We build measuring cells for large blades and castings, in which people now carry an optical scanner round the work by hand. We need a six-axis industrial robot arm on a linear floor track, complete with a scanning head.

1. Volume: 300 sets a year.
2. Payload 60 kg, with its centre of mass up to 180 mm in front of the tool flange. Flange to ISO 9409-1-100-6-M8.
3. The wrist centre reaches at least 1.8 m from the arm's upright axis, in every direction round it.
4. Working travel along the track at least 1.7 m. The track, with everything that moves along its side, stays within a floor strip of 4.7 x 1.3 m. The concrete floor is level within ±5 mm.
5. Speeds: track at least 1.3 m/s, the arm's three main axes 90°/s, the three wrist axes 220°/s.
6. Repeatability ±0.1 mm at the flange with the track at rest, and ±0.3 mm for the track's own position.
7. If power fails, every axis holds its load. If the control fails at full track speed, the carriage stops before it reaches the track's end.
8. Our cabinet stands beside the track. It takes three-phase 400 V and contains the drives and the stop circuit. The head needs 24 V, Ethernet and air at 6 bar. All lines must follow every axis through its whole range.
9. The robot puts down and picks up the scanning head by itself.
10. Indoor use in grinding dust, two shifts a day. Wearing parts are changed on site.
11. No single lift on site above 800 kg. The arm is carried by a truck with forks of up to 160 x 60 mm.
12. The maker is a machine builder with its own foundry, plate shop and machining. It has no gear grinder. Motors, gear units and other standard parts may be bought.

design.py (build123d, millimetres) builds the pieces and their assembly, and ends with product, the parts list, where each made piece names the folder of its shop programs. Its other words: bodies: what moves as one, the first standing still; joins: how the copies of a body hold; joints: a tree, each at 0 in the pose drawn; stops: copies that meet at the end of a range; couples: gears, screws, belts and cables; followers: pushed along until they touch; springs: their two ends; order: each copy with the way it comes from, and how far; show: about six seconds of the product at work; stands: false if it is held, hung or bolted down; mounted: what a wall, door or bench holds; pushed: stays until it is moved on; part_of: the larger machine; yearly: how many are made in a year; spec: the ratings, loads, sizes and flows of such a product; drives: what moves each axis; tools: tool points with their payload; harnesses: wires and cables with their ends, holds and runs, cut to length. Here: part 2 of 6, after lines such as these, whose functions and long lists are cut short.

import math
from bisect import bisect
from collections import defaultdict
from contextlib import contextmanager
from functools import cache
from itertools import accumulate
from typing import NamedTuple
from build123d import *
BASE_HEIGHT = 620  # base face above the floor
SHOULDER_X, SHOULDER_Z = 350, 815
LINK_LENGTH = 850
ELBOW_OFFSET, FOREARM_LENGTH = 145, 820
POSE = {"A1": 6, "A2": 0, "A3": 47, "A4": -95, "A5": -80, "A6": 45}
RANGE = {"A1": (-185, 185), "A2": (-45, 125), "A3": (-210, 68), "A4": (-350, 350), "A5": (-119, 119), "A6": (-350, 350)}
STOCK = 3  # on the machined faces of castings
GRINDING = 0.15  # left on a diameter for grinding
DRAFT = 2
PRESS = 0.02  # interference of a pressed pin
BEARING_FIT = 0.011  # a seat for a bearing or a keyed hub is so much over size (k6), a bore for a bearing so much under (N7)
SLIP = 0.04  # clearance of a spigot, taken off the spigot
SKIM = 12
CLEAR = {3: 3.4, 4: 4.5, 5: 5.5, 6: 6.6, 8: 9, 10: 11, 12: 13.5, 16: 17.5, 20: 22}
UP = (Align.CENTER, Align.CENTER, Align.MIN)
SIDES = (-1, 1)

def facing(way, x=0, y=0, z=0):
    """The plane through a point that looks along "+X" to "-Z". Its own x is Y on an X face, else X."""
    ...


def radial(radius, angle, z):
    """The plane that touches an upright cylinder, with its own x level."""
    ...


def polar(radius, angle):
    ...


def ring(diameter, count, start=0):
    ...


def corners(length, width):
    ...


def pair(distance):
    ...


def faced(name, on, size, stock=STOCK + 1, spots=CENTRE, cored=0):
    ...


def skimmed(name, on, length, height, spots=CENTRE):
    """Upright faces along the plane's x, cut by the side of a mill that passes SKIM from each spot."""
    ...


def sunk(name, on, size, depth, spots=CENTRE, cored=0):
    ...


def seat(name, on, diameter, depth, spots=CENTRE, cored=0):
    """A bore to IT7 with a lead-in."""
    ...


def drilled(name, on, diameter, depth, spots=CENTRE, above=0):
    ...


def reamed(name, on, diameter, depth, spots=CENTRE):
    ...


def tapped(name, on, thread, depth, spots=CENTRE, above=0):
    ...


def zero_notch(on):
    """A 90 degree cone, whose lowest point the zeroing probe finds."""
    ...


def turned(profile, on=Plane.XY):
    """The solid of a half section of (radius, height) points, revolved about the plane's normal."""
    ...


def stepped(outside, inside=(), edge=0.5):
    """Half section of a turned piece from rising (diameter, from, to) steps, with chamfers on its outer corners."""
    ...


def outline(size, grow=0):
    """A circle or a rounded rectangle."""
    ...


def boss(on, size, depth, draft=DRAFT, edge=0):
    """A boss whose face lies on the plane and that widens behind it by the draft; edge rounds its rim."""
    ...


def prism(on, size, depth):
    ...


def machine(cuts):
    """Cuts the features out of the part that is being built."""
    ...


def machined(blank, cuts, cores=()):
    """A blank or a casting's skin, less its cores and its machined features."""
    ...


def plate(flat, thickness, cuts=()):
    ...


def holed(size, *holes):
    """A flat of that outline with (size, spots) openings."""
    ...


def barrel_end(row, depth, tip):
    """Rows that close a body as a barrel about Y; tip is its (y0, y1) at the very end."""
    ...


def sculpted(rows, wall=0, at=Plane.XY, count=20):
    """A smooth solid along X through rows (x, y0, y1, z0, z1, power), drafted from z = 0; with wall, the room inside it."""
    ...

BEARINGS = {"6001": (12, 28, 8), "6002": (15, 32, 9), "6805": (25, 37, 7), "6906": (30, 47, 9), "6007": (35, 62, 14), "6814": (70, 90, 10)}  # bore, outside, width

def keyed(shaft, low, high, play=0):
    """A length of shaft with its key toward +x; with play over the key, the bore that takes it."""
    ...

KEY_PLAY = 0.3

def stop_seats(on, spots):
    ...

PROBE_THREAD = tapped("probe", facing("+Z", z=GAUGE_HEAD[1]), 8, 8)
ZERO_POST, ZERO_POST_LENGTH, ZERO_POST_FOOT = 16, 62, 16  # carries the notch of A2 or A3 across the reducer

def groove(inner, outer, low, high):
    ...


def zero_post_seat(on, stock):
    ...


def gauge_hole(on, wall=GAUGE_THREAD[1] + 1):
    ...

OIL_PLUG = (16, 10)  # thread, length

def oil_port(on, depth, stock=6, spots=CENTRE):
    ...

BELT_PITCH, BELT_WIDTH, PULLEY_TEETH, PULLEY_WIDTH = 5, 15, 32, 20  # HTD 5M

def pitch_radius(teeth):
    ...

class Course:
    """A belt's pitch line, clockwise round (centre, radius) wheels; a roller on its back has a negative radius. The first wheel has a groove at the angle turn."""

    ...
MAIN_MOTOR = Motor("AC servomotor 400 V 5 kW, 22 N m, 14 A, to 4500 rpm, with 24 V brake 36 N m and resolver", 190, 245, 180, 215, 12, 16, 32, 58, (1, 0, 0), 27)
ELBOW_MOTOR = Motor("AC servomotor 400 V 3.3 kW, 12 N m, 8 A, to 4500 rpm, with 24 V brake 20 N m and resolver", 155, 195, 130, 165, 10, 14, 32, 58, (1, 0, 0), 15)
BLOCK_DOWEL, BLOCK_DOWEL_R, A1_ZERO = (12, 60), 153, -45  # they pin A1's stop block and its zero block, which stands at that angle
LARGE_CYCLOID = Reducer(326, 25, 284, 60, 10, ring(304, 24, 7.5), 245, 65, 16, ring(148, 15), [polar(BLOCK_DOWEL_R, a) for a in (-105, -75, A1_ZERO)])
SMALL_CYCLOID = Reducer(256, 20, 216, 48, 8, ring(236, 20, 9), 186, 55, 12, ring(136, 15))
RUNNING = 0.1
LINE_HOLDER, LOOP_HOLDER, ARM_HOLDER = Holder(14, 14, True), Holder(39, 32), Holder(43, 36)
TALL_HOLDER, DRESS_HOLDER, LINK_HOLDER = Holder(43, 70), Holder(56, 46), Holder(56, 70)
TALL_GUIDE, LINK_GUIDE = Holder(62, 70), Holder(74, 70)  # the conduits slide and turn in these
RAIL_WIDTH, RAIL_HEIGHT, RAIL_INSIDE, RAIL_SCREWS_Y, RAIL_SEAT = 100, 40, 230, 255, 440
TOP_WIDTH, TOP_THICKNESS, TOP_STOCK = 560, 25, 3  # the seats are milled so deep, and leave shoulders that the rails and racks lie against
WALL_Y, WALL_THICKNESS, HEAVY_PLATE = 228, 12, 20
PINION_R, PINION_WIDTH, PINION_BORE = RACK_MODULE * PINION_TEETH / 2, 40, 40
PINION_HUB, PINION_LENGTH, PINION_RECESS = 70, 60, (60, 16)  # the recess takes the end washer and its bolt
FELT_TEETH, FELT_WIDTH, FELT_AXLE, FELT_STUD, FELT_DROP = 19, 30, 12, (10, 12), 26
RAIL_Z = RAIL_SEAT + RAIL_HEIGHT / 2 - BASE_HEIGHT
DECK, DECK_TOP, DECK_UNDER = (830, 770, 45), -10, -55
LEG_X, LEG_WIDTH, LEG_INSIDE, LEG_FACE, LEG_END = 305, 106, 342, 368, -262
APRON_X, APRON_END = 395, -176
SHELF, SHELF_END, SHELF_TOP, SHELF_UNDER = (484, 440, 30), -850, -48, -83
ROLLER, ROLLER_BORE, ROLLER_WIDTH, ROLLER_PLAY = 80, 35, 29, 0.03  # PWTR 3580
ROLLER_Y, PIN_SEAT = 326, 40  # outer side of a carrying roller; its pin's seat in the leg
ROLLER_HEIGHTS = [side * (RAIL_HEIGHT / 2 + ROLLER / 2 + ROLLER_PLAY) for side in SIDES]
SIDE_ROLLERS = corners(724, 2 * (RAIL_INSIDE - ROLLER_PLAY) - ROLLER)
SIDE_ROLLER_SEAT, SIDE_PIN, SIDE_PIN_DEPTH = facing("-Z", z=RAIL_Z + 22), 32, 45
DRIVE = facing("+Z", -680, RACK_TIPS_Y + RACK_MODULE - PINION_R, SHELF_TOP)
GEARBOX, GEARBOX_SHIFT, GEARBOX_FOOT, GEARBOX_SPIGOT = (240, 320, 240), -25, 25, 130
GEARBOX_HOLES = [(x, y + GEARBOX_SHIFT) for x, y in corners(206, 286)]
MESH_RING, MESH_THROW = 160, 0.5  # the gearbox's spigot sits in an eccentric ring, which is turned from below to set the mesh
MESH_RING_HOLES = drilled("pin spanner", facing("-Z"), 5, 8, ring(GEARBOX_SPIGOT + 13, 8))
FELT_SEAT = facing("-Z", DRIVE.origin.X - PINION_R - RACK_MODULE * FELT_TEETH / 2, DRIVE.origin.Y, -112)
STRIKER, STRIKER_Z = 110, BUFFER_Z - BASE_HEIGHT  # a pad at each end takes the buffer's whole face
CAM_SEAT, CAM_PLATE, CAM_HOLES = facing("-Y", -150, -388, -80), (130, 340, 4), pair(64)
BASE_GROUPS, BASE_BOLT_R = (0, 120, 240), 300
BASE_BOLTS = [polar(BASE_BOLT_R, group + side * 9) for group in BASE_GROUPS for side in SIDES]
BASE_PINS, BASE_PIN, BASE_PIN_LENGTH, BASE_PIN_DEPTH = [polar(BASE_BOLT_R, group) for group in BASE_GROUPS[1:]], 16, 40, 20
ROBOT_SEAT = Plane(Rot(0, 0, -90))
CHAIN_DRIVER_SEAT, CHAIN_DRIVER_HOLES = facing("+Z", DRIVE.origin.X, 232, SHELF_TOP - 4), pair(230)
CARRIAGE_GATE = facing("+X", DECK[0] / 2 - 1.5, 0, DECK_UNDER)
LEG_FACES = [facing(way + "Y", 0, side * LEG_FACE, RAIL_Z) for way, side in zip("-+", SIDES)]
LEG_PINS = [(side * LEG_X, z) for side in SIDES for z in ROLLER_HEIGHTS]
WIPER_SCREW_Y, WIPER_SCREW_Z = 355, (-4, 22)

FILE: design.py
WIPER_THREADS = [tapped("wiper screws", facing(way + "X", side * APRON_X, 0, RAIL_Z), 6, 14, [(j * WIPER_SCREW_Y, side * z) for j in SIDES for z in WIPER_SCREW_Z])
                 for way, side in zip("-+", SIDES)]
BASE_THREADS = tapped("base bolts", ROBOT_SEAT, 20, 36, BASE_BOLTS)
GEARBOX_THREADS = tapped("gearbox screws", DRIVE, 12, 24, GEARBOX_HOLES)
CAM_THREADS = tapped("cam plate screws", CAM_SEAT, 10, 18, CAM_HOLES)
CHAIN_DRIVER_THREADS = tapped("chain driver screws", CHAIN_DRIVER_SEAT, 10, 20, CHAIN_DRIVER_HOLES)
SIDE_PIN_HEADS = facing("+Z", z=DECK_TOP - 12)
LOCK_SEAT = facing("-Z", z=RAIL_Z + ROLLER_HEIGHTS[0] - (PIN_SEAT - SLIP) / 2)  # where the set screws bear on the eccentric pins
LOCK_THREADS = tapped("set screws", LOCK_SEAT, 12, 2, corners(2 * LEG_X, LEG_INSIDE + LEG_FACE), above=LOCK_SEAT.origin.Z - LEG_END)
CARRIAGE_DRILLING = [*WIPER_THREADS, drilled("side pin screws", SIDE_PIN_HEADS, CLEAR[10], 72, SIDE_ROLLERS), LOCK_THREADS, tapped("felt gear", FELT_SEAT, FELT_STUD[0], 16)]
CARRIAGE_CUTS = [
    faced("robot seat", ROBOT_SEAT, 680, cored=420), BASE_THREADS, reamed("locating pins", ROBOT_SEAT, BASE_PIN, BASE_PIN_DEPTH, BASE_PINS),
    faced("gearbox seat", DRIVE, (270, 350, 11), spots=[(0, GEARBOX_SHIFT)]), seat("eccentric ring", DRIVE, MESH_RING, HEAVY_PLATE + 0.3, [(MESH_THROW, 0)], 140), GEARBOX_THREADS,
    faced("side pin screws", SIDE_PIN_HEADS, 18, 13, SIDE_ROLLERS),
    faced("chain driver seat", CHAIN_DRIVER_SEAT, (310, 100, 11), 18, [(0, 28)]), CHAIN_DRIVER_THREADS,
    faced("side roller seats", SIDE_ROLLER_SEAT, 76, spots=SIDE_ROLLERS), seat("side roller pins", SIDE_ROLLER_SEAT, SIDE_PIN, SIDE_PIN_DEPTH, SIDE_ROLLERS), faced("felt gear seat", FELT_SEAT, 34),
    *(cut for on in LEG_FACES for cut in (faced("pin heads", on, 56, 16, LEG_PINS), seat("roller pins", on, PIN_SEAT, 36, LEG_PINS))),
    skimmed("gate pad", Plane(CARRIAGE_GATE.offset(SKIM).origin, (0, 1, 0), (0, 0, 1)).offset(-1), 90, 47),
    skimmed("datum flats", facing("+Z", z=DECK_UNDER - 1), LEG_WIDTH + 30, 44, corners(2 * LEG_X, 2 * (LEG_INSIDE + 55 + SKIM))), faced("cam plate seat", CAM_SEAT, (150, 70, 11), 8), CAM_THREADS,
    skimmed("wiper seats", Plane((0, 0, RAIL_Z + 40), (0, 1, 0), (0, 0, -1)), 64, 57, corners(2 * WIPER_SCREW_Y, 2 * (APRON_X + SKIM))),
]


def parted(size, x, y, low, parting, high, edge=0):
    """A lump that has the given outline at the parting and is drafted up and down from it."""
    lean = math.tan(math.radians(DRAFT))
    return [boss(facing(way, x, y, z), (size[0] - 2 * lean * h, size[1] - 2 * lean * h, size[2] - lean * h), h, edge=edge)
            for way, z, h in (("+Z", high, high - parting), ("-Z", low, parting - low)) if h]


@cache
def carriage_skin():
    shelf_y = DRIVE.origin.Y + GEARBOX_SHIFT
    with BuildPart() as skin:
        add(parted(DECK, 0, 0, DECK_UNDER, DECK_UNDER, DECK_TOP, 14))
        add(boss(facing("+Z", z=STOCK), 664, 14, 20))
        add(parted(SHELF, SHELF_END + SHELF[0] / 2, shelf_y, SHELF_UNDER, DECK_UNDER, SHELF_TOP - 2))
        add(boss(facing("+Z", DRIVE.origin.X, shelf_y, SHELF_TOP + STOCK), (250, 330, 10), 6, 20))
        with BuildPart():  # the shoulder from the deck down to the shelf
            for z, reach, width in ((DECK_UNDER, 545, 600), (DECK_UNDER + 9, 544, 598), (DECK_TOP - 1, 470, 540)):
                with BuildSketch(facing("+Z", -380, 0, z)):
                    RectangleRounded(2 * (reach - 380), width, 60)
            loft(ruled=True)
        for i, j in corners(2, 2):
            add(boss(facing("-Z", i * LEG_X, j * (LEG_INSIDE + 15), LEG_END), (LEG_WIDTH - 8, 30, 5), DECK_UNDER - LEG_END, 1))
            for k in SIDES:  # ribs beside the pins
                add(boss(facing("-Z", i * LEG_X + k * (LEG_WIDTH / 2 - 6), j * (LEG_INSIDE + 26), LEG_END + 2), (12, 50, 4), DECK_UNDER - LEG_END - 2, 1))
            add(parted((LEG_WIDTH + 10, 80, 10), i * LEG_X, j * (LEG_INSIDE + 16), DECK_UNDER, DECK_UNDER, DECK_TOP - 4, 6))
        for j in SIDES:
            add(boss(facing("-Z", 0, j * (LEG_INSIDE + 4), APRON_END), (2 * LEG_X, 12, 3), DECK_UNDER - APRON_END, 1))
            add([boss(facing("-Z", i * (APRON_X - 27), j * WIPER_SCREW_Y, APRON_END), (60, 28, 4), DECK_UNDER - APRON_END, 1) for i in SIDES])
            add(boss(facing("-Z", j * SIDE_ROLLERS[0][0], 0, -112), (20, 2 * LEG_INSIDE + 10, 4), 112 + DECK_UNDER))
        add([boss(facing("-Z", x, y, SIDE_ROLLER_SEAT.origin.Z - STOCK), 62, 90) for x, y in SIDE_ROLLERS])
        add(parted((130, 50, 6), CAM_SEAT.origin.X, CAM_SEAT.origin.Y + 21, -104, DECK_UNDER, DECK_UNDER + 4))
        add(boss(FELT_SEAT.offset(STOCK), 30, 36))
        add(parted((26, STRIKER + 10, 6), SHELF_END + 13, 0, STRIKER_Z - STRIKER / 2, DECK_UNDER, DECK_TOP))
        add(parted((56, STRIKER + 10, 6), DECK[0] / 2 - 28, 0, STRIKER_Z - STRIKER / 2, DECK_UNDER, DECK_UNDER))
    return skin.part


def carriage_cores():
    return [prism(facing("+Z", z=30), 440, 120), prism(DRIVE.offset(30), MESH_RING - 10, 104)]


def make_carriage():
    return machined(carriage_skin(), CARRIAGE_CUTS + CARRIAGE_DRILLING, carriage_cores())


PIN_SHOULDER, PIN_GAP, PIN_THROW = LEG_FACE - ROLLER_Y, 0.5, 0.2  # the lower pins and those of the side rollers are eccentric, and are turned until their rollers bear
PIN_END = PIN_GAP - PIN_SHOULDER - ROLLER_WIDTH
PIN_JOURNAL, SIDE_PIN_LENGTH, SIDE_JOURNAL, SIDE_PIN_HEAD = ROLLER_BORE + BEARING_FIT, ROLLER_WIDTH + SIDE_PIN_DEPTH - 3, ROLLER_WIDTH - PIN_GAP, 6
SPANNER_HOLES = drilled("pin spanner", facing("+Z", z=12), 5, 8, pair(36))
SIDE_PIN_THREAD = tapped("screw", facing("-Z", z=-SIDE_PIN_LENGTH), 10, 20)
SIDE_PIN_FLATS = faced("spanner flats", Plane.XY.offset(1), (10, 40, 4), SIDE_PIN_HEAD - 1, pair(41 + 10))


def pin_seat(throw):
    return PIN_SEAT - SLIP if throw else PIN_SEAT + 3 * PRESS


def pin_profile(throw, shank):
    """As turned: the journal still has its grinding stock."""
    return stepped([(PIN_JOURNAL + 2 * throw + GRINDING, PIN_END, -PIN_SHOULDER), (shank, -PIN_SHOULDER, 0), (50, 0, 12)], [(0, PIN_END, -6), (20, -6, 12)])


def pin_thread(throw):
    return tapped("end screw", facing("-Z", throw, 0, PIN_END), 12, 22)


def roller_pin(throw, holes=()):
    ground_off = turned(stepped([(PIN_SEAT, PIN_END, -PIN_SHOULDER)], [(PIN_JOURNAL, PIN_END, -PIN_SHOULDER)], 0), facing("+Z", throw))
    with BuildPart() as pin:
        add(turned(pin_profile(throw, pin_seat(throw))))
        add(ground_off, mode=Mode.SUBTRACT)
        machine([pin_thread(throw), *holes])
    return pin.part


def make_roller_pin():
    return roller_pin(0)


def make_eccentric_pin():
    return roller_pin(PIN_THROW, [SPANNER_HOLES])


def side_pin_profile(stock=0):
    """As turned: the journal still has its grinding stock."""
    return stepped([(SIDE_PIN - SLIP + stock, -SIDE_PIN_LENGTH, -SIDE_JOURNAL), (PIN_JOURNAL + 2 * PIN_THROW + GRINDING, -SIDE_JOURNAL, 0), (48, 0, SIDE_PIN_HEAD)])


def make_side_roller_pin():
    return machined(turned(side_pin_profile()), [SIDE_PIN_THREAD, SIDE_PIN_FLATS], [Pos(PIN_THROW, 0) * groove(PIN_JOURNAL / 2, PIN_SEAT / 2, -SIDE_JOURNAL, 0)])


def eccentric_ring_flat(stock=0):
    """The bore lies about the origin."""
    return holed(MESH_RING - SLIP + stock, (GEARBOX_SPIGOT - stock, [(-MESH_THROW, 0)])).translate((MESH_THROW, 0, 0))


def make_eccentric_ring():
    return plate(eccentric_ring_flat(), HEAVY_PLATE, [MESH_RING_HOLES])


def make_roller_ring(inner):
    """The inner ring has a cheek at each side, between which the tyre runs."""
    w, gap = ROLLER_WIDTH, 0 if inner else RUNNING
    race = [(54 + 4 * gap, 5 * gap, 3 + gap), (46 + gap, 3 + gap, w - 3 - gap), (54 + 4 * gap, w - 3 - gap, w - 5 * gap)]
    return machined(turned(stepped(race, [(ROLLER_BORE, 0, w)], 0) if inner else stepped([(ROLLER, 5 * gap, w - 5 * gap)], race, 0)), [])


WIPER, WIPER_Y, FELT = (80, 84, 76), 328, 6  # along the rail, across, high
WIPER_GAP = (2 * (RAIL_INSIDE + RAIL_WIDTH - WIPER_Y + WIPER[1] / 2), RAIL_HEIGHT)
WIPER_HOLES = [(WIPER_SCREW_Y - WIPER_Y, z) for z in WIPER_SCREW_Z]
WIPER_CUTS = [sunk("rail slot", facing("-X", -WIPER[1] / 2, 0, WIPER[0] / 2), (RAIL_HEIGHT + 4, WIPER[0] + 30, 11), WIPER_GAP[0] / 2 + 2)]
WIPER_DRILLING = drilled("screw holes", facing("+Z", z=WIPER[0]), CLEAR[6], WIPER[0], WIPER_HOLES)


def make_wiper_block():
    with BuildPart() as block:
        Box(WIPER[1], WIPER[2], WIPER[0], align=UP)
        machine([*WIPER_CUTS, WIPER_DRILLING])
    return block.part


def wiper_felt_flat():
    with BuildSketch() as flat:
        with Locations((-WIPER[1] / 2, 0)):
            Rectangle(60, WIPER[2] - 4, align=(Align.MIN, Align.CENTER))
            Rectangle(*WIPER_GAP, mode=Mode.SUBTRACT)
    return flat.face()


def make_wiper_felt():
    return plate(wiper_felt_flat(), FELT)


LIGHT_PLATE, CAM_DROP = 6, CAM_PLATE[1] / 2 - 22


def cam_plate_flat():
    return holed(CAM_PLATE, (CLEAR[10], [(x, CAM_DROP) for x, _ in CAM_HOLES]))


def make_cam_plate():
    return plate(cam_plate_flat(), LIGHT_PLATE)


# The track's right-angle gearbox stands on z = 0 with its output down; the motor lies behind it
TRACK_MOTOR_SEAT = Plane((0, GEARBOX_SHIFT + GEARBOX[1] / 2 + 20, GEARBOX[2] / 2), (0, 0, 1), (0, 1, 0))
PINION_Z = RAIL_SEAT + TOP_STOCK + 2 - BASE_HEIGHT - SHELF_TOP
OUTPUT_THREAD = tapped("end screw", facing("-Z", z=PINION_Z + PINION_RECESS[1] + 1), 16, 36)  # DIN 332
GEARBOX_MOTOR_THREADS = tapped("motor screws", TRACK_MOTOR_SEAT, MAIN_MOTOR.screw, 24, MAIN_MOTOR.holes)


def gearbox_wheel(gap=0):
    return turned(stepped([(50 + gap, PINION_Z + PINION_LENGTH, 30 - gap), (170 + gap, 30 - gap, 95 + gap), (50 + gap, 95 + gap, 215 + gap)], edge=0))


def gearbox_input(gap=0):
    return turned(stepped([(48 + gap, -120 - gap, -70), (56 + gap, -70, -8 + 80 * gap)], edge=0), TRACK_MOTOR_SEAT)


def make_gearbox_housing():
    length, width, height = GEARBOX
    with BuildPart() as housing:
        add(boss(facing("+Z", 0, GEARBOX_SHIFT, height), (length, width, 8), height, 0, 5))
        add([prism(facing("+Z", x + math.copysign(10, x), y + math.copysign(10, y), height), (56, 56, 14), height - GEARBOX_FOOT) for x, y in GEARBOX_HOLES], mode=Mode.SUBTRACT)
        add(boss(facing("+Z", z=height + 22), 170, 22, edge=4))
        add(prism(TRACK_MOTOR_SEAT, (190, 190, 12), 19))
        add(prism(TRACK_MOTOR_SEAT, 160, 22))
        add(prism(Plane.XY, GEARBOX_SPIGOT - SLIP, 30))
        add([gearbox_wheel(RUNNING), gearbox_input(RUNNING)], mode=Mode.SUBTRACT)
        machine([drilled("feet", facing("+Z", z=GEARBOX_FOOT), CLEAR[12], GEARBOX_FOOT, GEARBOX_HOLES), seat("motor", TRACK_MOTOR_SEAT, MAIN_MOTOR.spigot, 4), GEARBOX_MOTOR_THREADS])
    return housing.part


def make_gearbox_output():
    with BuildPart() as shaft:
        add([gearbox_wheel(), keyed(PINION_BORE, OUTPUT_THREAD.on.origin.Z, PINION_Z + PINION_LENGTH)])
        machine([OUTPUT_THREAD])
    return shaft.part


def make_gearbox_input():
    return machined(gearbox_input(), [], [TRACK_MOTOR_SEAT.location * keyed(MAIN_MOTOR.shaft, -MAIN_MOTOR.shaft_length, 0, KEY_PLAY)])


def make_sight_glass():
    return machined(turned(stepped([(36, 0, 8)], [(0, 0, 3), (16, 3, 8)], 1)), [])


# ---------------------------------------------------------------- Base
FLANGE_R, FLANGE_WAIST, FLANGE_TOP, BOLT_SEAT = 330, 298, 38, 26
DRUM_R, DRUM_TOP, DRUM_SCREW_Z, SHEET = 258, 330, 52, 2
SKIRT_R, SKIRT_LOW, SKIRT_SCREW_Z = 270, 300, 455
COVER_SCREW_ANGLES, COVER_GAP = (-70, 0, 70), 1  # degrees, on each half
COVER_HOLE = 7
A1_SEAT = facing("+Z", z=400)
SUMP_DEPTH, SUMP_CAP, SUMP_CAP_HEIGHT = 72, 200, 13  # the oil room under the A1 reducer
SUMP_FLOOR = A1_SEAT.offset(-SUMP_DEPTH)
A1_DRAIN = radial(167, 0, SUMP_FLOOR.origin.Z + 9)
BOX_SEAT, BOX_PAD, BOX_WINDOW = facing("-X", -280, 0, 110), (200, 180), (150, 84, 20)
BOX_HOLES = corners(176, 100)
LOOP_R, LOOP_ANGLE = 216, 42  # the two cable loops round the pedestal are held so far from the rear


def loop_seat(side, z, up):
    angle = 180 + side * LOOP_ANGLE
    return Plane((*polar(LOOP_R, angle), z), (*polar(1, angle), 0), (0, 0, up))


BASE_GATE = facing("+X", FLANGE_R - 2, 0, -STOCK)
BASE_HOLDERS = [loop_seat(side, FLANGE_TOP + 28, 1) for side in SIDES]
A1_THREADS = tapped("reducer screws", A1_SEAT, 10, 24, LARGE_CYCLOID.case_holes)
BOX_THREADS = tapped("box screws", BOX_SEAT, 6, 14, BOX_HOLES)
DRUM_THREADS = [tapped("drum screw", radial(DRUM_R, half + angle, DRUM_SCREW_Z), 6, 12, above=1) for half in (0, 180) for angle in COVER_SCREW_ANGLES[::2]]
DRAIN_SEAT, *DRAIN_HOLES = oil_port(A1_DRAIN, 28)
BASE_CUTS = [
    faced("base face", facing("-Z"), 2 * FLANGE_R + 10, cored=320),
    faced("reducer seat", A1_SEAT, 350, cored=270), seat("reducer bore", A1_SEAT, LARGE_CYCLOID.body, SUMP_DEPTH, cored=SUMP_CAP - 2 * STOCK), A1_THREADS,
    seat("sump cap", SUMP_FLOOR, SUMP_CAP, SUMP_CAP_HEIGHT, cored=SUMP_CAP - 2 * STOCK),
    *(faced("bolt recess", Plane((*polar(BASE_BOLT_R - 2, a), BOLT_SEAT), (*polar(1, a + 90), 0), (0, 0, 1)), (146, 50, 22), FLANGE_TOP - BOLT_SEAT) for a in BASE_GROUPS),
    faced("box seat", BOX_SEAT, (230, 170, 11), 22), sunk("cable window", BOX_SEAT, BOX_WINDOW, 56), BOX_THREADS, skimmed("gate pad", Plane((BASE_GATE.origin.X + SKIM, 0, FLANGE_TOP), (0, 1, 0), (0, 0, -1)), 110, FLANGE_TOP),
    DRAIN_SEAT,
]
BASE_DRILLING = [drilled("bolt holes", facing("+Z", z=BOLT_SEAT), CLEAR[20], BOLT_SEAT, BASE_BOLTS), reamed("pin holes", facing("+Z", z=BOLT_SEAT), BASE_PIN, BOLT_SEAT, ring(2 * BASE_BOLT_R, 3)),
                 *DRUM_THREADS, *(LOOP_HOLDER.threads(on) for on in BASE_HOLDERS), *DRAIN_HOLES, reamed("block dowels", A1_SEAT, BLOCK_DOWEL[0], 16, LARGE_CYCLOID.pin_holes)]


@cache
def base_skin():
    top = A1_SEAT.origin.Z + STOCK
    with BuildPart() as skin:
        for z, less in ((-STOCK, 0), (FLANGE_TOP - 5, 1.5), (FLANGE_TOP, 6)):
            with BuildSketch(Plane.XY.offset(z)):
                with BuildLine():
                    for a in BASE_GROUPS:
                        ThreePointArc(*(polar(FLANGE_R - less, a + turn) for turn in (-16, 0, 16)))
                        ThreePointArc(polar(FLANGE_R - less, a + 16), polar(FLANGE_WAIST - less, a + 60), polar(FLANGE_R - less, a + 104))
                make_face()
        loft(ruled=True)
        add(turned([(0, 30), (DRUM_R, 30), (DRUM_R - 1, 64), (DRUM_R - 16, 64), (DRUM_R - 20, 36), (200, 36), (180, 48), (175, 66), (168, top), (0, top)]))
        add(boss(facing("+Z", BOX_SEAT.origin.X + 14, 0, BOX_PAD[1]), (34, BOX_PAD[0], 6), BOX_PAD[1] + STOCK, 1))
        add([boss(Plane(on.location * Pos(-8, 0)), (96, 36, 6), 31) for on in BASE_HOLDERS])
    return skin.part


def base_cores():
    bore, floor = LARGE_CYCLOID.body / 2 - STOCK, SUMP_FLOOR.origin.Z + STOCK
    return [turned([(0, -50), (160, -50), (164, -STOCK), (157, 270), (132, 300), (SUMP_CAP / 2 - STOCK, 308), (SUMP_CAP / 2 - STOCK, floor), (bore, floor), (bore, 404), (bore - 4, 450), (0, 450)])]


def make_base():
    return machined(base_skin(), BASE_CUTS + BASE_DRILLING, base_cores())


class Shell(NamedTuple):
    """Half a rolled cover, centred on +x."""
    radius: float
    low: float
    high: float
    screw_z: float
    screw_angles: tuple
    notch: tuple = ()  # half its angle, and its top


DRUM_FRONT = Shell(DRUM_R, FLANGE_TOP + 1, DRUM_TOP, DRUM_SCREW_Z, COVER_SCREW_ANGLES[::2])
DRUM_REAR = DRUM_FRONT._replace(notch=(24.5, BOX_PAD[1] + 2))
SKIRT = Shell(SKIRT_R, SKIRT_LOW, 480, SKIRT_SCREW_Z, COVER_SCREW_ANGLES)


def rolled(shell):
    with BuildPart() as cover:
        for half, high, mode in [(90 - COVER_GAP / 4, shell.high, Mode.ADD)] + [(*shell.notch, Mode.SUBTRACT)] * bool(shell.notch):
            with BuildSketch(Plane.XZ.rotated((0, 0, -half))), Locations((shell.radius, shell.low)):
                Rectangle(SHEET, high - shell.low, align=Align.MIN)
            revolve(axis=Axis.Z, revolution_arc=2 * half, mode=mode)
        machine([drilled("screw", radial(shell.radius + SHEET, angle, shell.screw_z), COVER_HOLE, 2 * SHEET) for angle in shell.screw_angles])
    return cover.part


def make_drum_front():
    return rolled(DRUM_FRONT)


def make_drum_rear():
    return rolled(DRUM_REAR)


def make_skirt_half():
    return rolled(SKIRT)


# ---------------------------------------------------------------- Rotating column
UPRIGHT = Plane((0, 0, 0), (0, 0, 1), (0, 1, 0))  # rows: height, rear, front, right, left
COLUMN_ROWS = [(500, -242, 246, -238, 238, 2.1), (570, -240, 300, -208, 216, 2.6), (640, -218, 385, -152, 188, 3.2), (720, -145, 445, -106, 160, 4),
               (810, -25, 460, -80, 138, 4.5), (900, 115, 450, -76, 121, 4.5), (985, 275, 385, -68, 102, 4.5)]
COLUMN_WALL, PLATE_R, PLATE_UNDER, WELL, WELL_NOTCH, WELL_SILL = 13, 300, 485, (350, 292, 144), (90, 184, 10), 630
BARREL_R, BARREL_MOUTH, BARREL_SLANT, MOTOR_RECESS = 180, 144, 10, 272
A1_HUB = facing("-Z", z=A1_SEAT.origin.Z + LARGE_CYCLOID.height)
HUB_GRIP, HUB_PILOT = 28, 5
A1_MOTOR_SEAT = Plane((0, 0, 516), (-1, 0, 0), (0, 0, 1))
A2_SEAT = facing("-Y", SHOULDER_X, -85, SHOULDER_Z)
A2_MOTOR_SEAT = Plane((SHOULDER_X, 45, SHOULDER_Z), (-1, 0, 0), (0, 1, 0))
A2_LUG = 6  # the link's stop lug stands so many degrees forward
A2_BUFFERS = [polar(214, 90 - A2_LUG - angle) for angle in (RANGE["A2"][0] - 18, RANGE["A2"][1] + 18)]
A2_ZERO = polar(175, -90)
A2_POST = facing("-Y", SHOULDER_X + A2_ZERO[0], A2_SEAT.origin.Y, SHOULDER_Z + A2_ZERO[1])
FORK_X, FORK_Z, FORK_LUG_Y, FORK_LUGS = -25, 635, 275, 290
FORK_LUG, FORK_LUG_DRAFT, FORK_HOLES = (40, 96, 8), 1.5, corners(FORK_LUGS, 60)
FORK_SEATS = [Plane((FORK_X, side * FORK_LUG_Y, FORK_Z), (-side, 0, 0), (0, side, 0)) for side in SIDES]
COLUMN_HOLDERS = [loop_seat(side, 440, -1) for side in SIDES]

RIGHT_HOLDER, LEFT_HOLDER = (Plane((212, side * 205, 560), (0, 0, 1), (0, side, 0)) for side in SIDES)
RIM_PADS = [facing(way + "Y", 0, side * (PLATE_R + 1), PLATE_UNDER + 15) for way, side in zip("-+", SIDES)]
CHIN_HOLDER = facing("-Z", 406, 62, 630)
A2_CABLE_HOLE = facing("+Y", 185, 196, 668)
A2_OIL = facing("+Z", SHOULDER_X, 0, SHOULDER_Z + BARREL_R - 4)
A1_OIL, A2_DRAIN = facing("+Z", 112, 0, A1_MOTOR_SEAT.origin.Z), facing("+Y", SHOULDER_X, A2_MOTOR_SEAT.origin.Y, SHOULDER_Z - 113)  # beside the motors
A1_OIL_WAY = drilled("oil way to the pinion", Plane(A1_OIL.location * Pos(0, 0, -21) * Rot(0, -60, 0)).offset(30), 8, 30)
CABLE_PASSAGE, PASSAGE_SIZE, PASSAGE_DEPTH = facing("-Z", -186, 0, 497), (64, 170, 30), 24
A1_GAUGE = facing("-Y", 0, -186, 440)  # under the skirt; it faces the zero block with A1 at 45 degrees
# A1's filler is led out through the column's front by a hose, which hangs over the rim with a cap
OIL_HOSE, OIL_HOSE_RUN, OIL_HOSE_BEND, OIL_HOSE_DROP = (16, 10), 170, 32, 105  # outside and bore; from the elbow's axis to the bend
OIL_ELBOW, OIL_ELBOW_REACH, HOSE_SOCKET = Plane(A1_OIL.location * Rot(0, 0, 12)), 34, 14
OIL_HOSE_AT = facing("+X", z=18)
OIL_HOSE_END = facing("-Z", OIL_HOSE_RUN + OIL_HOSE_BEND, 0, OIL_HOSE_AT.origin.Z - OIL_HOSE_DROP)
OIL_HOSE_HOLE = drilled("oil hose", Plane(OIL_ELBOW.location * OIL_HOSE_AT.offset(OIL_HOSE_RUN).location), OIL_HOSE[0] + 2, 50)

# A1 turns more than once round: its stop trails in a slot of the column, and is pushed to one end or the other by a tooth on the base
# The tooth's block is pinned through the reducer's flange into the base; the zero notch is on a block of its own, which nothing strikes
STOP_BLOCK_SEAT, STOP_BLOCK_HOLES, ZERO_BLOCK_HOLES = A1_SEAT.offset(LARGE_CYCLOID.flange), LARGE_CYCLOID.case_holes[16:20], LARGE_CYCLOID.case_holes[20:22]
STOP_BLOCK_R, STOP_BLOCK_LENGTH, STOP_WING, STOP_GRIP, STOP_TOOTH = (144, 170), 144, 22, 12, (20, 40)
ZERO_BLOCK_LENGTH, ZERO_BLOCK_HEIGHT = 68, 20


def block_cuts(height, holes, pins):
    top = facing("+Z", z=height)
    return [sunk("screw seats", top, 19, height - STOP_GRIP, holes), drilled("screw holes", facing("+Z", z=STOP_GRIP), CLEAR[10], STOP_GRIP, holes), reamed("dowels", top, BLOCK_DOWEL[0], height, pins)]


STOP_BLOCK_CUTS = [sunk("wings", facing("+Z", 0, -STOP_BLOCK_R[0], STOP_TOOTH[1]), (80, 76, 11), STOP_TOOTH[1] - STOP_WING, pair(STOP_TOOTH[0] + 80)),
                   *block_cuts(STOP_WING, STOP_BLOCK_HOLES, LARGE_CYCLOID.pin_holes[:2])]
ZERO_BLOCK_CUTS = [*block_cuts(ZERO_BLOCK_HEIGHT, STOP_BLOCK_HOLES[1:3], [(0, -BLOCK_DOWEL_R)]), zero_notch(radial(STOP_BLOCK_R[1], -90, A1_GAUGE.origin.Z - STOP_BLOCK_SEAT.origin.Z))]
SLIDER, SLIDER_TRAVEL, SLOT_UNDER, SLOT_DEPTH = 30, 43, facing("-Z", 0, 160, 476), 28  # it meets its buffer one degree past A1's range
SLIDER_SHOE, SLIDER_COLLAR, COLLAR_UNDER, SLIDER_BLANK, KEEPER = (64, SLIDER, 4), (64, 46, 6), -9, 76, 10
SLIDER_PROFILE = stepped([(SLIDER, -27, COLLAR_UNDER), (SLIDER_BLANK, COLLAR_UNDER, SLOT_DEPTH)])
SLIDER_THREAD, SHOE_HEIGHT = tapped("keeper bolts", facing("+Z", z=SLOT_DEPTH), 16, 24, pair(36)), SLOT_DEPTH + 0.3
# At each end of the slot a polyurethane pad sits in a hollow aluminium block. The block bears the drive's peak of 44 kN. In a runaway at full speed and load (1.8 kJ)
# it is crushed by 17 under 62 to 140 kN, less than the dowels and screws of the stop block hold (190 kN), and is then renewed
STOP_PAD, CRUSH_BLOCK, CRUSH_BORE, OVERRUN = (20, 8), (60, 24, 20), (14, 44), 26  # diameter, height; length, width, height; diameter, depth
CRUSH_FACE = SLIDER_TRAVEL + SLIDER_SHOE[0] / 2 + STOP_PAD[1]
SLOT_LENGTH, SLIDER_WAY = 2 * (CRUSH_FACE + CRUSH_BLOCK[0]), 2 * (SLIDER_TRAVEL + OVERRUN) + SLIDER_SHOE[0]
CRUSH_SEAT, CRUSH_SCREW, CRUSH_MOUTH = SLOT_UNDER.offset(-CRUSH_BLOCK[2] - 1), CRUSH_BLOCK[0] - 7, facing("-X", z=CRUSH_BLOCK[2] / 2)
CRUSH_DRILLING = [drilled("bore", CRUSH_MOUTH, *CRUSH_BORE), drilled("screw hole", facing("-Z", CRUSH_SCREW), CLEAR[5], CRUSH_BLOCK[2])]
CRUSH_THREADS = tapped("crush block screws", CRUSH_SEAT, 5, 12, pair(2 * (CRUSH_FACE + CRUSH_SCREW)))


def stop_slot(length):
    return length, SLIDER + 2 * RUNNING, 11


def block_flat(length):
    with BuildSketch() as flat:
        Circle(STOP_BLOCK_R[1])
        Circle(STOP_BLOCK_R[0], mode=Mode.SUBTRACT)
        Rectangle(length, 2 * STOP_BLOCK_R[1], align=(Align.CENTER, Align.MAX), mode=Mode.INTERSECT)
        fillet(flat.vertices(), 3)
    return flat.face()


def make_stop_block():
    return plate(block_flat(STOP_BLOCK_LENGTH), STOP_TOOTH[1], STOP_BLOCK_CUTS)


def make_zero_block():
    return plate(block_flat(ZERO_BLOCK_LENGTH), ZERO_BLOCK_HEIGHT, ZERO_BLOCK_CUTS)


def make_trailing_stop():
    with BuildPart() as stop:
        add(turned(SLIDER_PROFILE))
        split(bisect_by=Plane.XY.offset(COLLAR_UNDER), keep=Keep.BOTTOM)
        add([prism(SLIDER_THREAD.on.offset(-SHOE_HEIGHT), SLIDER_COLLAR, SLOT_DEPTH - SHOE_HEIGHT - COLLAR_UNDER), prism(SLIDER_THREAD.on, SLIDER_SHOE, SHOE_HEIGHT)])
        machine([SLIDER_THREAD])
    return stop.part


def stop_keeper_flat():
    return holed((SLIDER_COLLAR[0] + 12, *SLIDER_COLLAR[1:]), (CLEAR[16], SLIDER_THREAD.spots))


def make_stop_keeper():
    return plate(stop_keeper_flat(), KEEPER)


def crush_block_flat():
    with BuildSketch() as flat:
        Rectangle(*CRUSH_BLOCK[:2], align=(Align.MIN, Align.CENTER))
        fillet(flat.vertices().group_by(Axis.X)[-1], 9)
    return flat.face()


def make_crush_block():
    return plate(crush_block_flat(), CRUSH_BLOCK[2], CRUSH_DRILLING)


def make_oil_elbow():
    """Swivels on its stud."""
    mouth = OIL_HOSE_AT.offset(OIL_ELBOW_REACH)
    with BuildPart() as elbow:
        add([turned(stepped([(OIL_PLUG[0], -OIL_PLUG[1], 0), (24, 0, 32)])), prism(mouth, 21, OIL_ELBOW_REACH)])
        machine([drilled("socket", mouth, OIL_HOSE[0], HOSE_SOCKET), drilled("way", mouth, 8, OIL_ELBOW_REACH), drilled("way", facing("-Z", z=-OIL_PLUG[1]), OIL_HOSE[1], 34)])
    return elbow.part


def make_oil_hose():
    start, end = OIL_HOSE_AT.offset(OIL_ELBOW_REACH - HOSE_SOCKET), OIL_HOSE_END.origin
    with BuildPart() as hose:
        with BuildLine():
            FilletPolyline(start.origin, (end.X, 0, start.origin.Z), end, radius=OIL_HOSE_BEND)
        with BuildSketch(start):
            Circle(OIL_HOSE[0] / 2)
            Circle(OIL_HOSE[1] / 2, mode=Mode.SUBTRACT)
        sweep()
    return hose.part


def make_oil_hose_cap():
    with BuildPart() as cap:
        with BuildSketch():
            RegularPolygon(11, 6, major_radius=False)
        extrude(amount=16)
        add(turned(stepped([(20, -HOSE_SOCKET, 0), (15, 0, 24)])))
        machine([drilled("socket", facing("-Z", z=-HOSE_SOCKET), OIL_HOSE[0], HOSE_SOCKET)])
    return cap.part


A2_THREADS = tapped("reducer screws", A2_SEAT, 10, 24, LARGE_CYCLOID.case_holes)
A1_MOTOR_THREADS, A2_MOTOR_THREADS = (tapped("motor screws", on, MAIN_MOTOR.screw, 22, MAIN_MOTOR.holes) for on in (A1_MOTOR_SEAT, A2_MOTOR_SEAT))
A2_STOPS = stop_seats(A2_SEAT, A2_BUFFERS)
FORK_THREADS = [tapped("fork pocket screws", on, 16, 28, FORK_HOLES) for on in FORK_SEATS]
SKIRT_THREADS = [tapped("skirt screw", radial(SKIRT_R, half + angle, SKIRT_SCREW_Z), 6, 12, above=1) for half in (0, 180) for angle in COVER_SCREW_ANGLES]
COLUMN_CUTS = [
    faced("hub rim", A1_HUB.offset(HUB_PILOT), 290), seat("A1 hub", A1_HUB.offset(HUB_PILOT), LARGE_CYCLOID.hub, HUB_PILOT), sunk("pinion passage", A1_HUB, 70, HUB_GRIP + 4),
    drilled("hub screws", A1_HUB, CLEAR[16], HUB_GRIP + 4, LARGE_CYCLOID.hub_holes), *(LOOP_HOLDER.threads(on) for on in COLUMN_HOLDERS),
    faced("trailing stop's collar", SLOT_UNDER, (SLOT_LENGTH + 6, SLIDER_COLLAR[1] + 2, 22), 37), sunk("crush blocks", SLOT_UNDER, stop_slot(SLOT_LENGTH), CRUSH_BLOCK[2] + 1),
    sunk("trailing stop", CRUSH_SEAT, stop_slot(SLIDER_WAY + 14), SLOT_DEPTH - CRUSH_BLOCK[2]),
    faced("A1 motor seat", A1_MOTOR_SEAT, 254, cored=160), seat("A1 motor spigot", A1_MOTOR_SEAT, MAIN_MOTOR.spigot, A1_MOTOR_SEAT.origin.Z - A1_HUB.origin.Z - HUB_GRIP), A1_MOTOR_THREADS,
    faced("A2 reducer seat", A2_SEAT, 360, cored=270), seat("A2 reducer bore", A2_SEAT, LARGE_CYCLOID.body, 62, cored=LARGE_CYCLOID.body - 2 * STOCK), A2_THREADS,
    faced("buffer seats", A2_SEAT, 76, spots=A2_BUFFERS), *A2_STOPS, *zero_post_seat(A2_POST, 22), faced("way for the probe", A1_GAUGE, (26, 50, 12), 88, [(0, -12)]),
    faced("A2 motor seat", A2_MOTOR_SEAT, MOTOR_RECESS - 14, cored=160), seat("A2 motor spigot", A2_MOTOR_SEAT, MAIN_MOTOR.spigot, 8, cored=MAIN_MOTOR.spigot - 2 * STOCK), A2_MOTOR_THREADS,
    *(cut for threads in FORK_THREADS for cut in (faced("fork lugs", threads.on, (64, 120, 11), spots=pair(FORK_LUGS)), threads)),
    sunk("cable passage", CABLE_PASSAGE.offset(2), PASSAGE_SIZE, PASSAGE_DEPTH + 6), sunk("A2 cable hole", A2_CABLE_HOLE, 44, 44),
    *ARM_HOLDER.cuts(RIGHT_HOLDER), *DRESS_HOLDER.cuts(LEFT_HOLDER), *DRESS_HOLDER.cuts(CHIN_HOLDER, 22), faced("gate pad", A2_OIL, 44, 5), *oil_port(A2_OIL, 52)[1:],
]
COLUMN_DRILLING = [*SKIRT_THREADS, gauge_hole(A1_GAUGE), *oil_port(A1_OIL, 26)[1:], A1_OIL_WAY, OIL_HOSE_HOLE, *oil_port(A2_DRAIN, 33)[1:], CRUSH_THREADS]


@cache
def shoulder_barrel():
    on, back = facing("+Y", SHOULDER_X, 0, SHOULDER_Z), A2_SEAT.origin.Y - STOCK
    with BuildPart() as barrel:
        add(turned([(0, back), (BARREL_R - 6, back), (BARREL_R, 0), (BARREL_R - 10, 220), (0, 220)], on))
        split(bisect_by=Plane((SHOULDER_X, BARREL_MOUTH, SHOULDER_Z), z_dir=(0, *polar(1, BARREL_SLANT))), keep=Keep.BOTTOM)
        fillet(barrel.faces().sort_by(Axis.Y)[-1].edges(), 20)
    return barrel.part


@cache
def column_skin():
    with BuildPart() as skin:
        add(sculpted(COLUMN_ROWS, at=UPRIGHT))
        add(turned([(0, -2), (182, -2), (200, 120), (0, 120)], A2_SEAT), mode=Mode.SUBTRACT)  # room for the reducer's flange
        add(shoulder_barrel())
        add(turned([(0, 440), (SKIRT_R, 440), (SKIRT_R, PLATE_UNDER - 4), (PLATE_R - 4, PLATE_UNDER + 2), (PLATE_R, PLATE_UNDER + 6),
                    (PLATE_R, PLATE_UNDER + 14), (PLATE_R - 4, PLATE_UNDER + 18), (200, PLATE_UNDER + 36), (0, PLATE_UNDER + 36)]))
        for on in FORK_SEATS:
            add([boss(Plane(on.location * Pos(x, 0, STOCK)), FORK_LUG, 190, FORK_LUG_DRAFT) for x, _ in pair(FORK_LUGS)])
        add([boss(on, (70, 34, 6), 90) for on in RIM_PADS])  # it lies on these to be machined
        add(boss(facing("-Z", 0, A1_GAUGE.origin.Y + 4.5, A1_GAUGE.origin.Z - 20), 40, 30))  # the core under the column leaves of this the boss round A1's gauge cartridge
        for spot in A2_BUFFERS:  # ears for the stop buffers
            add(turned([(0, STOCK), (33, STOCK), (46, A2_SEAT.origin.Y), (36, -105), (14, -114), (0, -114)], Plane(A2_SEAT.location * Pos(*spot))))
        add(boss(A2_POST.offset(STOCK - 0.5), ZERO_POST + 9, STOCK - A2_SEAT.origin.Y, 4))
        add([boss(on.offset(STOCK), (96, 34, 8), 150, 1) for on in (RIGHT_HOLDER, LEFT_HOLDER)])
        add([boss(facing(way, CHIN_HOLDER.origin.X, y, CHIN_HOLDER.origin.Z + 22), (100, 48, 5), abs(y), 1.5) for way, y in (("+Y", 80), ("-Y", -8))])
    return skin.part


@cache
def column_cores():
    floor, on = A1_MOTOR_SEAT.origin.Z + STOCK, facing("+Y", SHOULDER_X, 0, SHOULDER_Z)
    bore, spigot, wall = LARGE_CYCLOID.body / 2 - STOCK, MAIN_MOTOR.spigot / 2 - STOCK, A2_MOTOR_SEAT.origin.Y + STOCK
    with BuildPart() as room:
        add(sculpted(COLUMN_ROWS[:-1], COLUMN_WALL, UPRIGHT))
        split(bisect_by=Plane.XY.offset(floor))
        add(prism(on.offset(300), 2 * BARREL_R - 44, 600), mode=Mode.SUBTRACT)
        add(prism(on.offset(A2_SEAT.origin.Y + 15), 2 * BARREL_R + 52, 200), mode=Mode.SUBTRACT)
        add(prism(A2_POST, 30, ZERO_POST_FOOT + 6), mode=Mode.SUBTRACT)
        add(prism(facing("+Z", (WELL[1] - WELL[0]) / 2, 0, 1000), WELL, 1000 - floor))
        add(prism(facing("+Z", z=floor + 1), 2 * spigot, 24))
        add(prism(SLOT_UNDER.offset(-SLOT_DEPTH), (SLIDER_WAY + 16, SLIDER_COLLAR[1] + 6, 8), 17))  # the track of the trailing stop's keeper
        add(prism(facing("+Z", -195, 0, 1000), WELL_NOTCH, 1000 - WELL_SILL))
        add([boss(facing(way + "Y", -10, side * 240, 552), (170, 60, 28), 66, 1.2) for way, side in zip("-+", SIDES)])  # conduit slots
        with BuildSketch(facing("-Y", y=WELL[1] / 2 + 30)):  # the well's left edge ends blunt
            Polygon((-125, 660), (-50, 698), (10, 722), (50, 760), (50, 1000), (-125, 1000), align=None)
        extrude(amount=72)
    lugs = [*(boss(on, (82, 36, 8), 70) for on in COLUMN_HOLDERS), boss(SLOT_UNDER.offset(STOCK), (SLOT_LENGTH + 40, 76, 30), 40),
            boss(facing("-Z", 0, A1_GAUGE.origin.Y + 4.5, A1_GAUGE.origin.Z - 12), (24, 14, 4), 80)]
    under = turned([(0, 380), (SKIRT_R + 10, 380), (SKIRT_R + 10, 440), (SKIRT_R - 16, 440), (SKIRT_R - 18, PLATE_UNDER + 12), (146, PLATE_UNDER + 16),
                    (140, A1_HUB.origin.Z - HUB_PILOT - STOCK), (0, A1_HUB.origin.Z - HUB_PILOT - STOCK)]).cut(*lugs)
    gear_room = turned([(0, -130), (bore - 3, -130), (bore, -88), (bore, -18), (126, 14), (spigot, 14), (spigot, wall),
                        (MOTOR_RECESS / 2, wall), (MOTOR_RECESS / 2 + 8, wall + 30), (MOTOR_RECESS / 2 + 8, 190), (MOTOR_RECESS / 2 + 5, 240), (0, 240)], on)
    return [room.part, under, gear_room]


def make_column():
    return machined(column_skin(), COLUMN_CUTS + COLUMN_DRILLING, column_cores())


def make_passage_grommet():
    return machined(plate(outline(PASSAGE_SIZE, 0.3), PASSAGE_DEPTH), [], [plate(outline(PASSAGE_SIZE, -2), PASSAGE_DEPTH)])


# Fork pockets, in the frame of their seats: y up, z outward
FORK_TUBE, FORK_WALL, FORK_CORNER, FORK_LENGTH = (200, 100), 8, 16, 230
FORK_OUT, FORK_RISE = 170, 70  # the tube's middle


def make_fork_tube():
    with BuildPart() as tube:
        with BuildSketch():
            RectangleRounded(*FORK_TUBE, FORK_CORNER)
            offset(amount=-FORK_WALL, mode=Mode.SUBTRACT)
        extrude(amount=FORK_LENGTH / 2, both=True)
    return tube.part


def fork_plate_flat():
    return holed((FORK_LUGS + 50, 104, 8), (CLEAR[16], FORK_HOLES))


def make_fork_plate():
    return plate(fork_plate_flat(), WALL_THICKNESS)


def fork_gusset_flat():
    side, under = FORK_OUT - FORK_TUBE[0] / 2, FORK_RISE - FORK_TUBE[1] / 2
    with BuildSketch() as flat:
        Polygon((WALL_THICKNESS, -42), (side + 50, under), (side + FORK_CORNER, under), (side, under), (side, under + 70), (WALL_THICKNESS, 42), align=None)
    return flat.face()


def make_fork_gusset():
    return plate(fork_gusset_flat(), WALL_THICKNESS)


# ---------------------------------------------------------------- Link arm: origin on A2
ALONG_LINK = Plane((0, 0, 0), (0, 0, 1), (-1, 0, 0))  # rows: height, outer side, inner side, half depth both ways
LINK_ROWS = [(0, -326, -156, -164, 164, 8), (80, -354, -158, -153, 153, 8), (170, -376, -168, -131, 131, 8), (270, -386, -182, -115, 115, 8), (425, -388, -185, -104, 104, 8),
             (560, -380, -184, -102, 102, 8), (665, -364, -178, -110, 110, 8), (770, -336, -162, -126, 126, 8), (LINK_LENGTH, -310, -156, -134, 134, 8)]
LINK_WALL, ROOT_BORE, HEAD_BORE = 10, 256, 224
ROOT_HUB = facing("+Y", y=A2_SEAT.origin.Y - LARGE_CYCLOID.height)
HEAD_HUB = facing("+Y", y=ROOT_HUB.origin.Y, z=LINK_LENGTH)
HEAD_GRIP = 24
STOP_LUGS = [(*polar(208, 90 - A2_LUG), 34), (0, LINK_LENGTH - 172, 25)]  # x, z, half width
LUG_PAD, LUG_PAD_Y = (130, 80, 20), -196  # a pad inside the wall backs each stop lug
LINK_HOLDERS = [facing("-Y", 0, y, z) for y, z in ((-388, 220), (-378, 640))]
INNER_HOLDERS = [facing("-Y", 0, ROOT_HUB.origin.Y - grip - STOCK, z) for grip, z in ((HUB_GRIP, 104), (HEAD_GRIP, LINK_LENGTH - 93))]
INNER_CLIPS, OUTER_CLIPS = {"root": TALL_HOLDER, "head": TALL_GUIDE}, {"root": LINK_HOLDER, "head": LINK_GUIDE}
A3_ZERO, GAUGE_EAR = polar(154, 19), (-165, 30)  # the ears' middle and thickness
A2_GAUGE, A3_GAUGE = (facing("-Y", x, GAUGE_EAR[0] - GAUGE_EAR[1] / 2 + STOCK, axis + z) for (x, z), axis in ((A2_ZERO, 0), (A3_ZERO, LINK_LENGTH)))
LINK_DRILLING = [*(gauge_hole(on, GAUGE_EAR[1]) for on in (A2_GAUGE, A3_GAUGE)), *(clip.threads(on) for on, clip in zip(INNER_HOLDERS, INNER_CLIPS.values()))]
LINK_CUTS = [
    *(cut for on, unit, grip, bore in ((ROOT_HUB, LARGE_CYCLOID, HUB_GRIP, 190), (HEAD_HUB, SMALL_CYCLOID, HEAD_GRIP, 166)) for cut in (
        faced("hub rim", on.offset(HUB_PILOT), unit.hub + 70), seat("reducer hub", on.offset(HUB_PILOT), unit.hub, HUB_PILOT),
        drilled("hub screws", on, CLEAR[unit.hub_screw], grip + STOCK + 1, unit.hub_holes),
        faced("screw seat", facing("-Y", *on.offset(-grip).origin), bore))),
    *(cut for on, clip in zip(LINK_HOLDERS, OUTER_CLIPS.values()) for cut in clip.cuts(on, 6)),
    *(faced("gauge seat", on, 26, spots=[(x / 45, z / 45)]) for on, (x, z) in ((A2_GAUGE, A2_ZERO), (A3_GAUGE, A3_ZERO))),  # off centre, away from the link
]


@cache
def link_skin():
    rows = barrel_end(LINK_ROWS[0], -164, (-284, -156)) + LINK_ROWS + barrel_end(LINK_ROWS[-1], 134, (-266, -156))
    with BuildPart() as skin:
        add(sculpted(rows, at=ALONG_LINK, count=56))
        add([boss(on.offset(HUB_PILOT + STOCK), unit.hub + 56, 50, 0) for on, unit in ((ROOT_HUB, LARGE_CYCLOID), (HEAD_HUB, SMALL_CYCLOID))])
        for x, z, half in STOP_LUGS:
            add([lump.moved(Rot(0, 90, 0)) for lump in parted((62, 96, 18), -z, -164, x - half, 0, x + half, 8)])
        for on, half in zip(LINK_HOLDERS, (clip.bore / 2 + 22 for clip in OUTER_CLIPS.values())):
            add([lump.moved(Rot(0, 90, 0)) for lump in parted((38, 36, 6), -on.origin.Z, on.origin.Y + 14, -half, 0, half)])
        add([lump.moved(Rot(0, 90, 0)) for lump in parted((56, GAUGE_EAR[1], 5), -A2_ZERO[1] - 12, GAUGE_EAR[0], -16, 0, 16, 3)])  # ears for the gauge cartridges
        add(boss(facing("+X", A3_ZERO[0] + 16, GAUGE_EAR[0], A3_GAUGE.origin.Z), (GAUGE_EAR[1], 32, 5), 66, 1.2, 3))
        add([lump.moved(Rot(0, 90, 0)) for lump in parted((36, 22, 8), -LINK_LENGTH - 132, -220, -10, 0, 10, 4)])  # the pip on the head
        with BuildSketch(facing("-Y", y=-160)):  # the rib round the root
            with BuildLine():
                Polyline(polar(184, 14), polar(140, 24), (0, 0), (20, -156), polar(184, -56))
                ThreePointArc(polar(184, -56), polar(184, -24), polar(184, 14))
            make_face()
        extrude(amount=30)
    return skin.part


@cache
def link_cores():
    with BuildPart() as room:
        add(sculpted(LINK_ROWS[1:-1], LINK_WALL, ALONG_LINK))
        for on, bore, grip, way in ((ROOT_HUB, ROOT_BORE, HUB_GRIP, 1), (HEAD_HUB, HEAD_BORE, HEAD_GRIP, -1)):
            add(prism(on, bore + 24, 300), mode=Mode.SUBTRACT)
            add(boss(on.offset(-grip - STOCK), bore - 10, 260, 1.5, 10))
            add(prism(facing("+Z", 0, on.origin.Y - grip - STOCK - 70, on.origin.Z + way * (bore / 2 - 14) + 42), (138, 140, 16), 84))  # cable window
        add([boss(facing("-Y", x, LUG_PAD_Y, z), LUG_PAD, 26, 45) for x, z, _ in STOP_LUGS], mode=Mode.SUBTRACT)
    return [room.part]


def make_link_arm():
    return machined(link_skin(), LINK_CUTS + LINK_DRILLING, link_cores())


# ---------------------------------------------------------------- Forearm housing: origin on A3
ALONG_ARM = Plane((0, 0, 0), (1, 0, 0), (0, -1, 0))  # rows: length, underside, top, half width both ways
ARM_REAR, ARM_FRONT, ARM_WALL, ARM_FLANGE, ARM_SPIGOT = -190, 400, 10, 208, 150
ARM_ROWS = [(ARM_REAR - STOCK, -58, 236, -98, 98, 6), (-110, -104, 254, -93, 93, 5.5), (0, -126, 264, -90, 90, 5), (110, -108, 256, -90, 90, 5),
            (210, -52, 243, -90, 90, 4.5), (300, 12, 241, -93, 93, 3.2), (376, 44, 246, -101, 101, 2)]
A3_SEAT = facing("-Y", y=HEAD_HUB.origin.Y + SMALL_CYCLOID.height)
A3_MOTOR_SEAT = Plane((0, 95, 0), (0, 0, -1), (0, 1, 0))
A3_BUFFERS = [polar(178, angle - 90) for angle in (RANGE["A3"][0] - 18, RANGE["A3"][1] + 18)]
STOP_BOSS = 70  # depth of the bosses round their sockets
WRIST_SEAT, WRIST_HOLES = facing("+X", ARM_FRONT, 0, ELBOW_OFFSET), ring(191, 16, 11.25)
REAR_FACE = Plane((ARM_REAR, 0, ELBOW_OFFSET), (0, -1, 0), (-1, 0, 0))
MOTOR_BELT, MOTOR_SPREAD, MOTOR_PLATE = 145, 22.5, 12  # centres of the rear belts, and their angle from straight down
MOTOR_SPOTS = [polar(MOTOR_BELT, side * MOTOR_SPREAD - 90) for side in SIDES] + [(0, 0)]  # A4, A5, A6
MOTOR_BELT_COURSE = Course([(Vector(x, 0), pitch_radius(PULLEY_TEETH)) for x in (0, MOTOR_BELT)], -POSE["A4"])
REAR_HOLES = [(x, y) for y, width in ((62, 124), (-50, 156)) for x, _ in pair(width)] + [(0, -185)]
PLATE_DOWEL, PLATE_DOWELS = (6, 20), pair(156)  # they centre the motor plate on the shafts
PLATE_DIAMOND = (11, 0.04, 2)  # the second is a diamond pin: length of its head, play, width of a land
SHAFT_BEARING = facing("-X", -146, 0, ELBOW_OFFSET)
PAD_SEAT, PAD_SPACING = facing("+Z", 45, 0, 268), 366
PAD_SPOTS = corners(PAD_SPACING, 90)
BRACKET_SEAT, BRACKET_HOLES = Plane((268, -93, 104), (0, 0, 1), (0, -1, 0)), pair(80)
CABLE_ENTRY = facing("-Y", 222, -94, 72)
A3_OIL = facing("-Z", 0, -40, -131)
A3_POST = facing("-Y", A3_ZERO[0], A2_POST.origin.Y, A3_ZERO[1])
BELT_HOLE, BELT_HOLES = 44, [facing(way + "Y", -155, side * 92, 62) for way, side in zip("-+", SIDES)]  # the belts are led on to the motors' pulleys, and their tension is measured, through these
BELT_HOLES.append(facing("-Y", -155, -92, 125))  # and this one is for the set screws of the upper pulleys
SPARE_SEATS = [facing("-Y", 305, y, z) for y, z in ((-91, 160), (-89, 80))]  # two plugged threads for equipment
CABLE_EXIT, CABLE_EXIT_Y = (170, 36, 12), -212
# A rubber-lined clamp grips each motor cable where it leaves the forearm, and keeps it off the edges
COMB, COMB_SEAT, COMB_AXIS, COMB_GRIP = (126, 34, 28), Plane((-133, 0, ELBOW_OFFSET + CABLE_EXIT_Y - CABLE_EXIT[1] / 2), (0, 1, 0), (0, 0, 1)), 17, 9
COMB_WAYS = {end: (15 * (k - 3.5), diameter) for k, (end, diameter) in enumerate((("A5 resolver", 6.5), ("A5 power", 8.5), ("A6 resolver", 6.5), ("A6 power", 8.5),
                                                                                 ("A3 resolver", 6.5), ("A3 power", 11), ("A4 resolver", 6.5), ("A4 power", 8.5)))}

A3_THREADS = tapped("reducer screws", A3_SEAT, 8, 22, SMALL_CYCLOID.case_holes)
A3_MOTOR_THREADS = tapped("motor screws", A3_MOTOR_SEAT, ELBOW_MOTOR.screw, 24, ELBOW_MOTOR.holes)
A3_STOPS = stop_seats(A3_SEAT, A3_BUFFERS)
WRIST_THREADS = tapped("wrist screws", WRIST_SEAT, 8, 20, WRIST_HOLES)
REAR_THREADS = tapped("motor plate screws", REAR_FACE, 8, 18, REAR_HOLES)
PAD_THREADS = tapped("equipment screws", PAD_SEAT, 8, 18, PAD_SPOTS)
BRACKET_THREADS = tapped("bracket screws", BRACKET_SEAT, 8, 18, BRACKET_HOLES)
COMB_THREADS = tapped("cable clamp screws", facing("-Z", y=-11), 5, 8.5, pair(60))
COMB_HEADS = Plane(COMB_SEAT.location * COMB_THREADS.on.offset(COMB_GRIP).location)
ARM_CUTS = [
    faced("A3 reducer seat", A3_SEAT, 290, cored=200), seat("A3 reducer bore", A3_SEAT, SMALL_CYCLOID.body, 50, cored=SMALL_CYCLOID.body - 2 * STOCK), A3_THREADS,
    faced("buffer seats", A3_SEAT, 70, spots=A3_BUFFERS), *A3_STOPS, *zero_post_seat(A3_POST, 6),
    faced("A3 motor seat", A3_MOTOR_SEAT, 230, cored=110), seat("A3 motor spigot", A3_MOTOR_SEAT, ELBOW_MOTOR.spigot, 8, cored=ELBOW_MOTOR.spigot - 2 * STOCK), A3_MOTOR_THREADS,
    faced("wrist seat", WRIST_SEAT, ARM_FLANGE + 10, cored=130), seat("wrist spigot", WRIST_SEAT, ARM_SPIGOT, 8, cored=ARM_SPIGOT - 2 * STOCK), WRIST_THREADS,
    faced("motor plate seat", REAR_FACE, (220, 320, 11), spots=[(0, -56)]), REAR_THREADS, reamed("plate dowels", REAR_FACE, PLATE_DOWEL[0], PLATE_DOWEL[1] / 2 + 1, PLATE_DOWELS),
    seat("floating bearing", SHAFT_BEARING, BEARINGS["6007"][1], BEARINGS["6007"][2] + 1, cored=50),
    faced("equipment pads", PAD_SEAT, (64, 150, 11), spots=pair(PAD_SPACING)), PAD_THREADS,
    faced("bracket seat", BRACKET_SEAT, (190, 36, 11), 5), BRACKET_THREADS, sunk("cable entry", CABLE_ENTRY, 52, 22),
    sunk("cable exit", REAR_FACE.offset(STOCK), CABLE_EXIT, 80, [(0, CABLE_EXIT_Y)]), *oil_port(A3_OIL, 50),
    faced("clamp screw seats", COMB_HEADS, 11, 9, COMB_THREADS.spots), drilled("clamp screws", COMB_HEADS, CLEAR[5], COMB_GRIP + 1, COMB_THREADS.spots),
    *(cut for on in BELT_HOLES for cut in (faced("cap seat", on, BELT_HOLE + 10, 7), sunk("belt hole", on, BELT_HOLE, 16))),
    *(cut for on in SPARE_SEATS for cut in (faced("spare seat", on, 18, 6), tapped("spare thread", on, PROBE_THREAD.size, 10))),
]


@cache
def arm_skin():
    with BuildPart() as skin:
        add(sculpted(ARM_ROWS, at=ALONG_ARM))
        add(turned([(0, -40), (90, -40), (ARM_FLANGE / 2, -28), (ARM_FLANGE / 2, STOCK), (0, STOCK)], WRIST_SEAT))
        add(turned([(0, -98), (132, -98), (137, 0), (132, 60), (122, 84), (106, 98), (0, 98)], facing("+Y")))  # the elbow's barrel
        add([boss(Plane(A3_SEAT.location * Pos(*spot, STOCK)), 64, 98) for spot in A3_BUFFERS])
        add(boss(BRACKET_SEAT.offset(STOCK), (110, 26, 12), 16, 10))
        for x, _ in pair(PAD_SPACING):  # pads for equipment, drafted to both sides
            add([boss(facing(way + "Y", PAD_SEAT.origin.X + x, side * 62, PAD_SEAT.origin.Z - 29), (36, 60, 5), 62, 1.5) for way, side in zip("-+", SIDES)])
    return skin.part
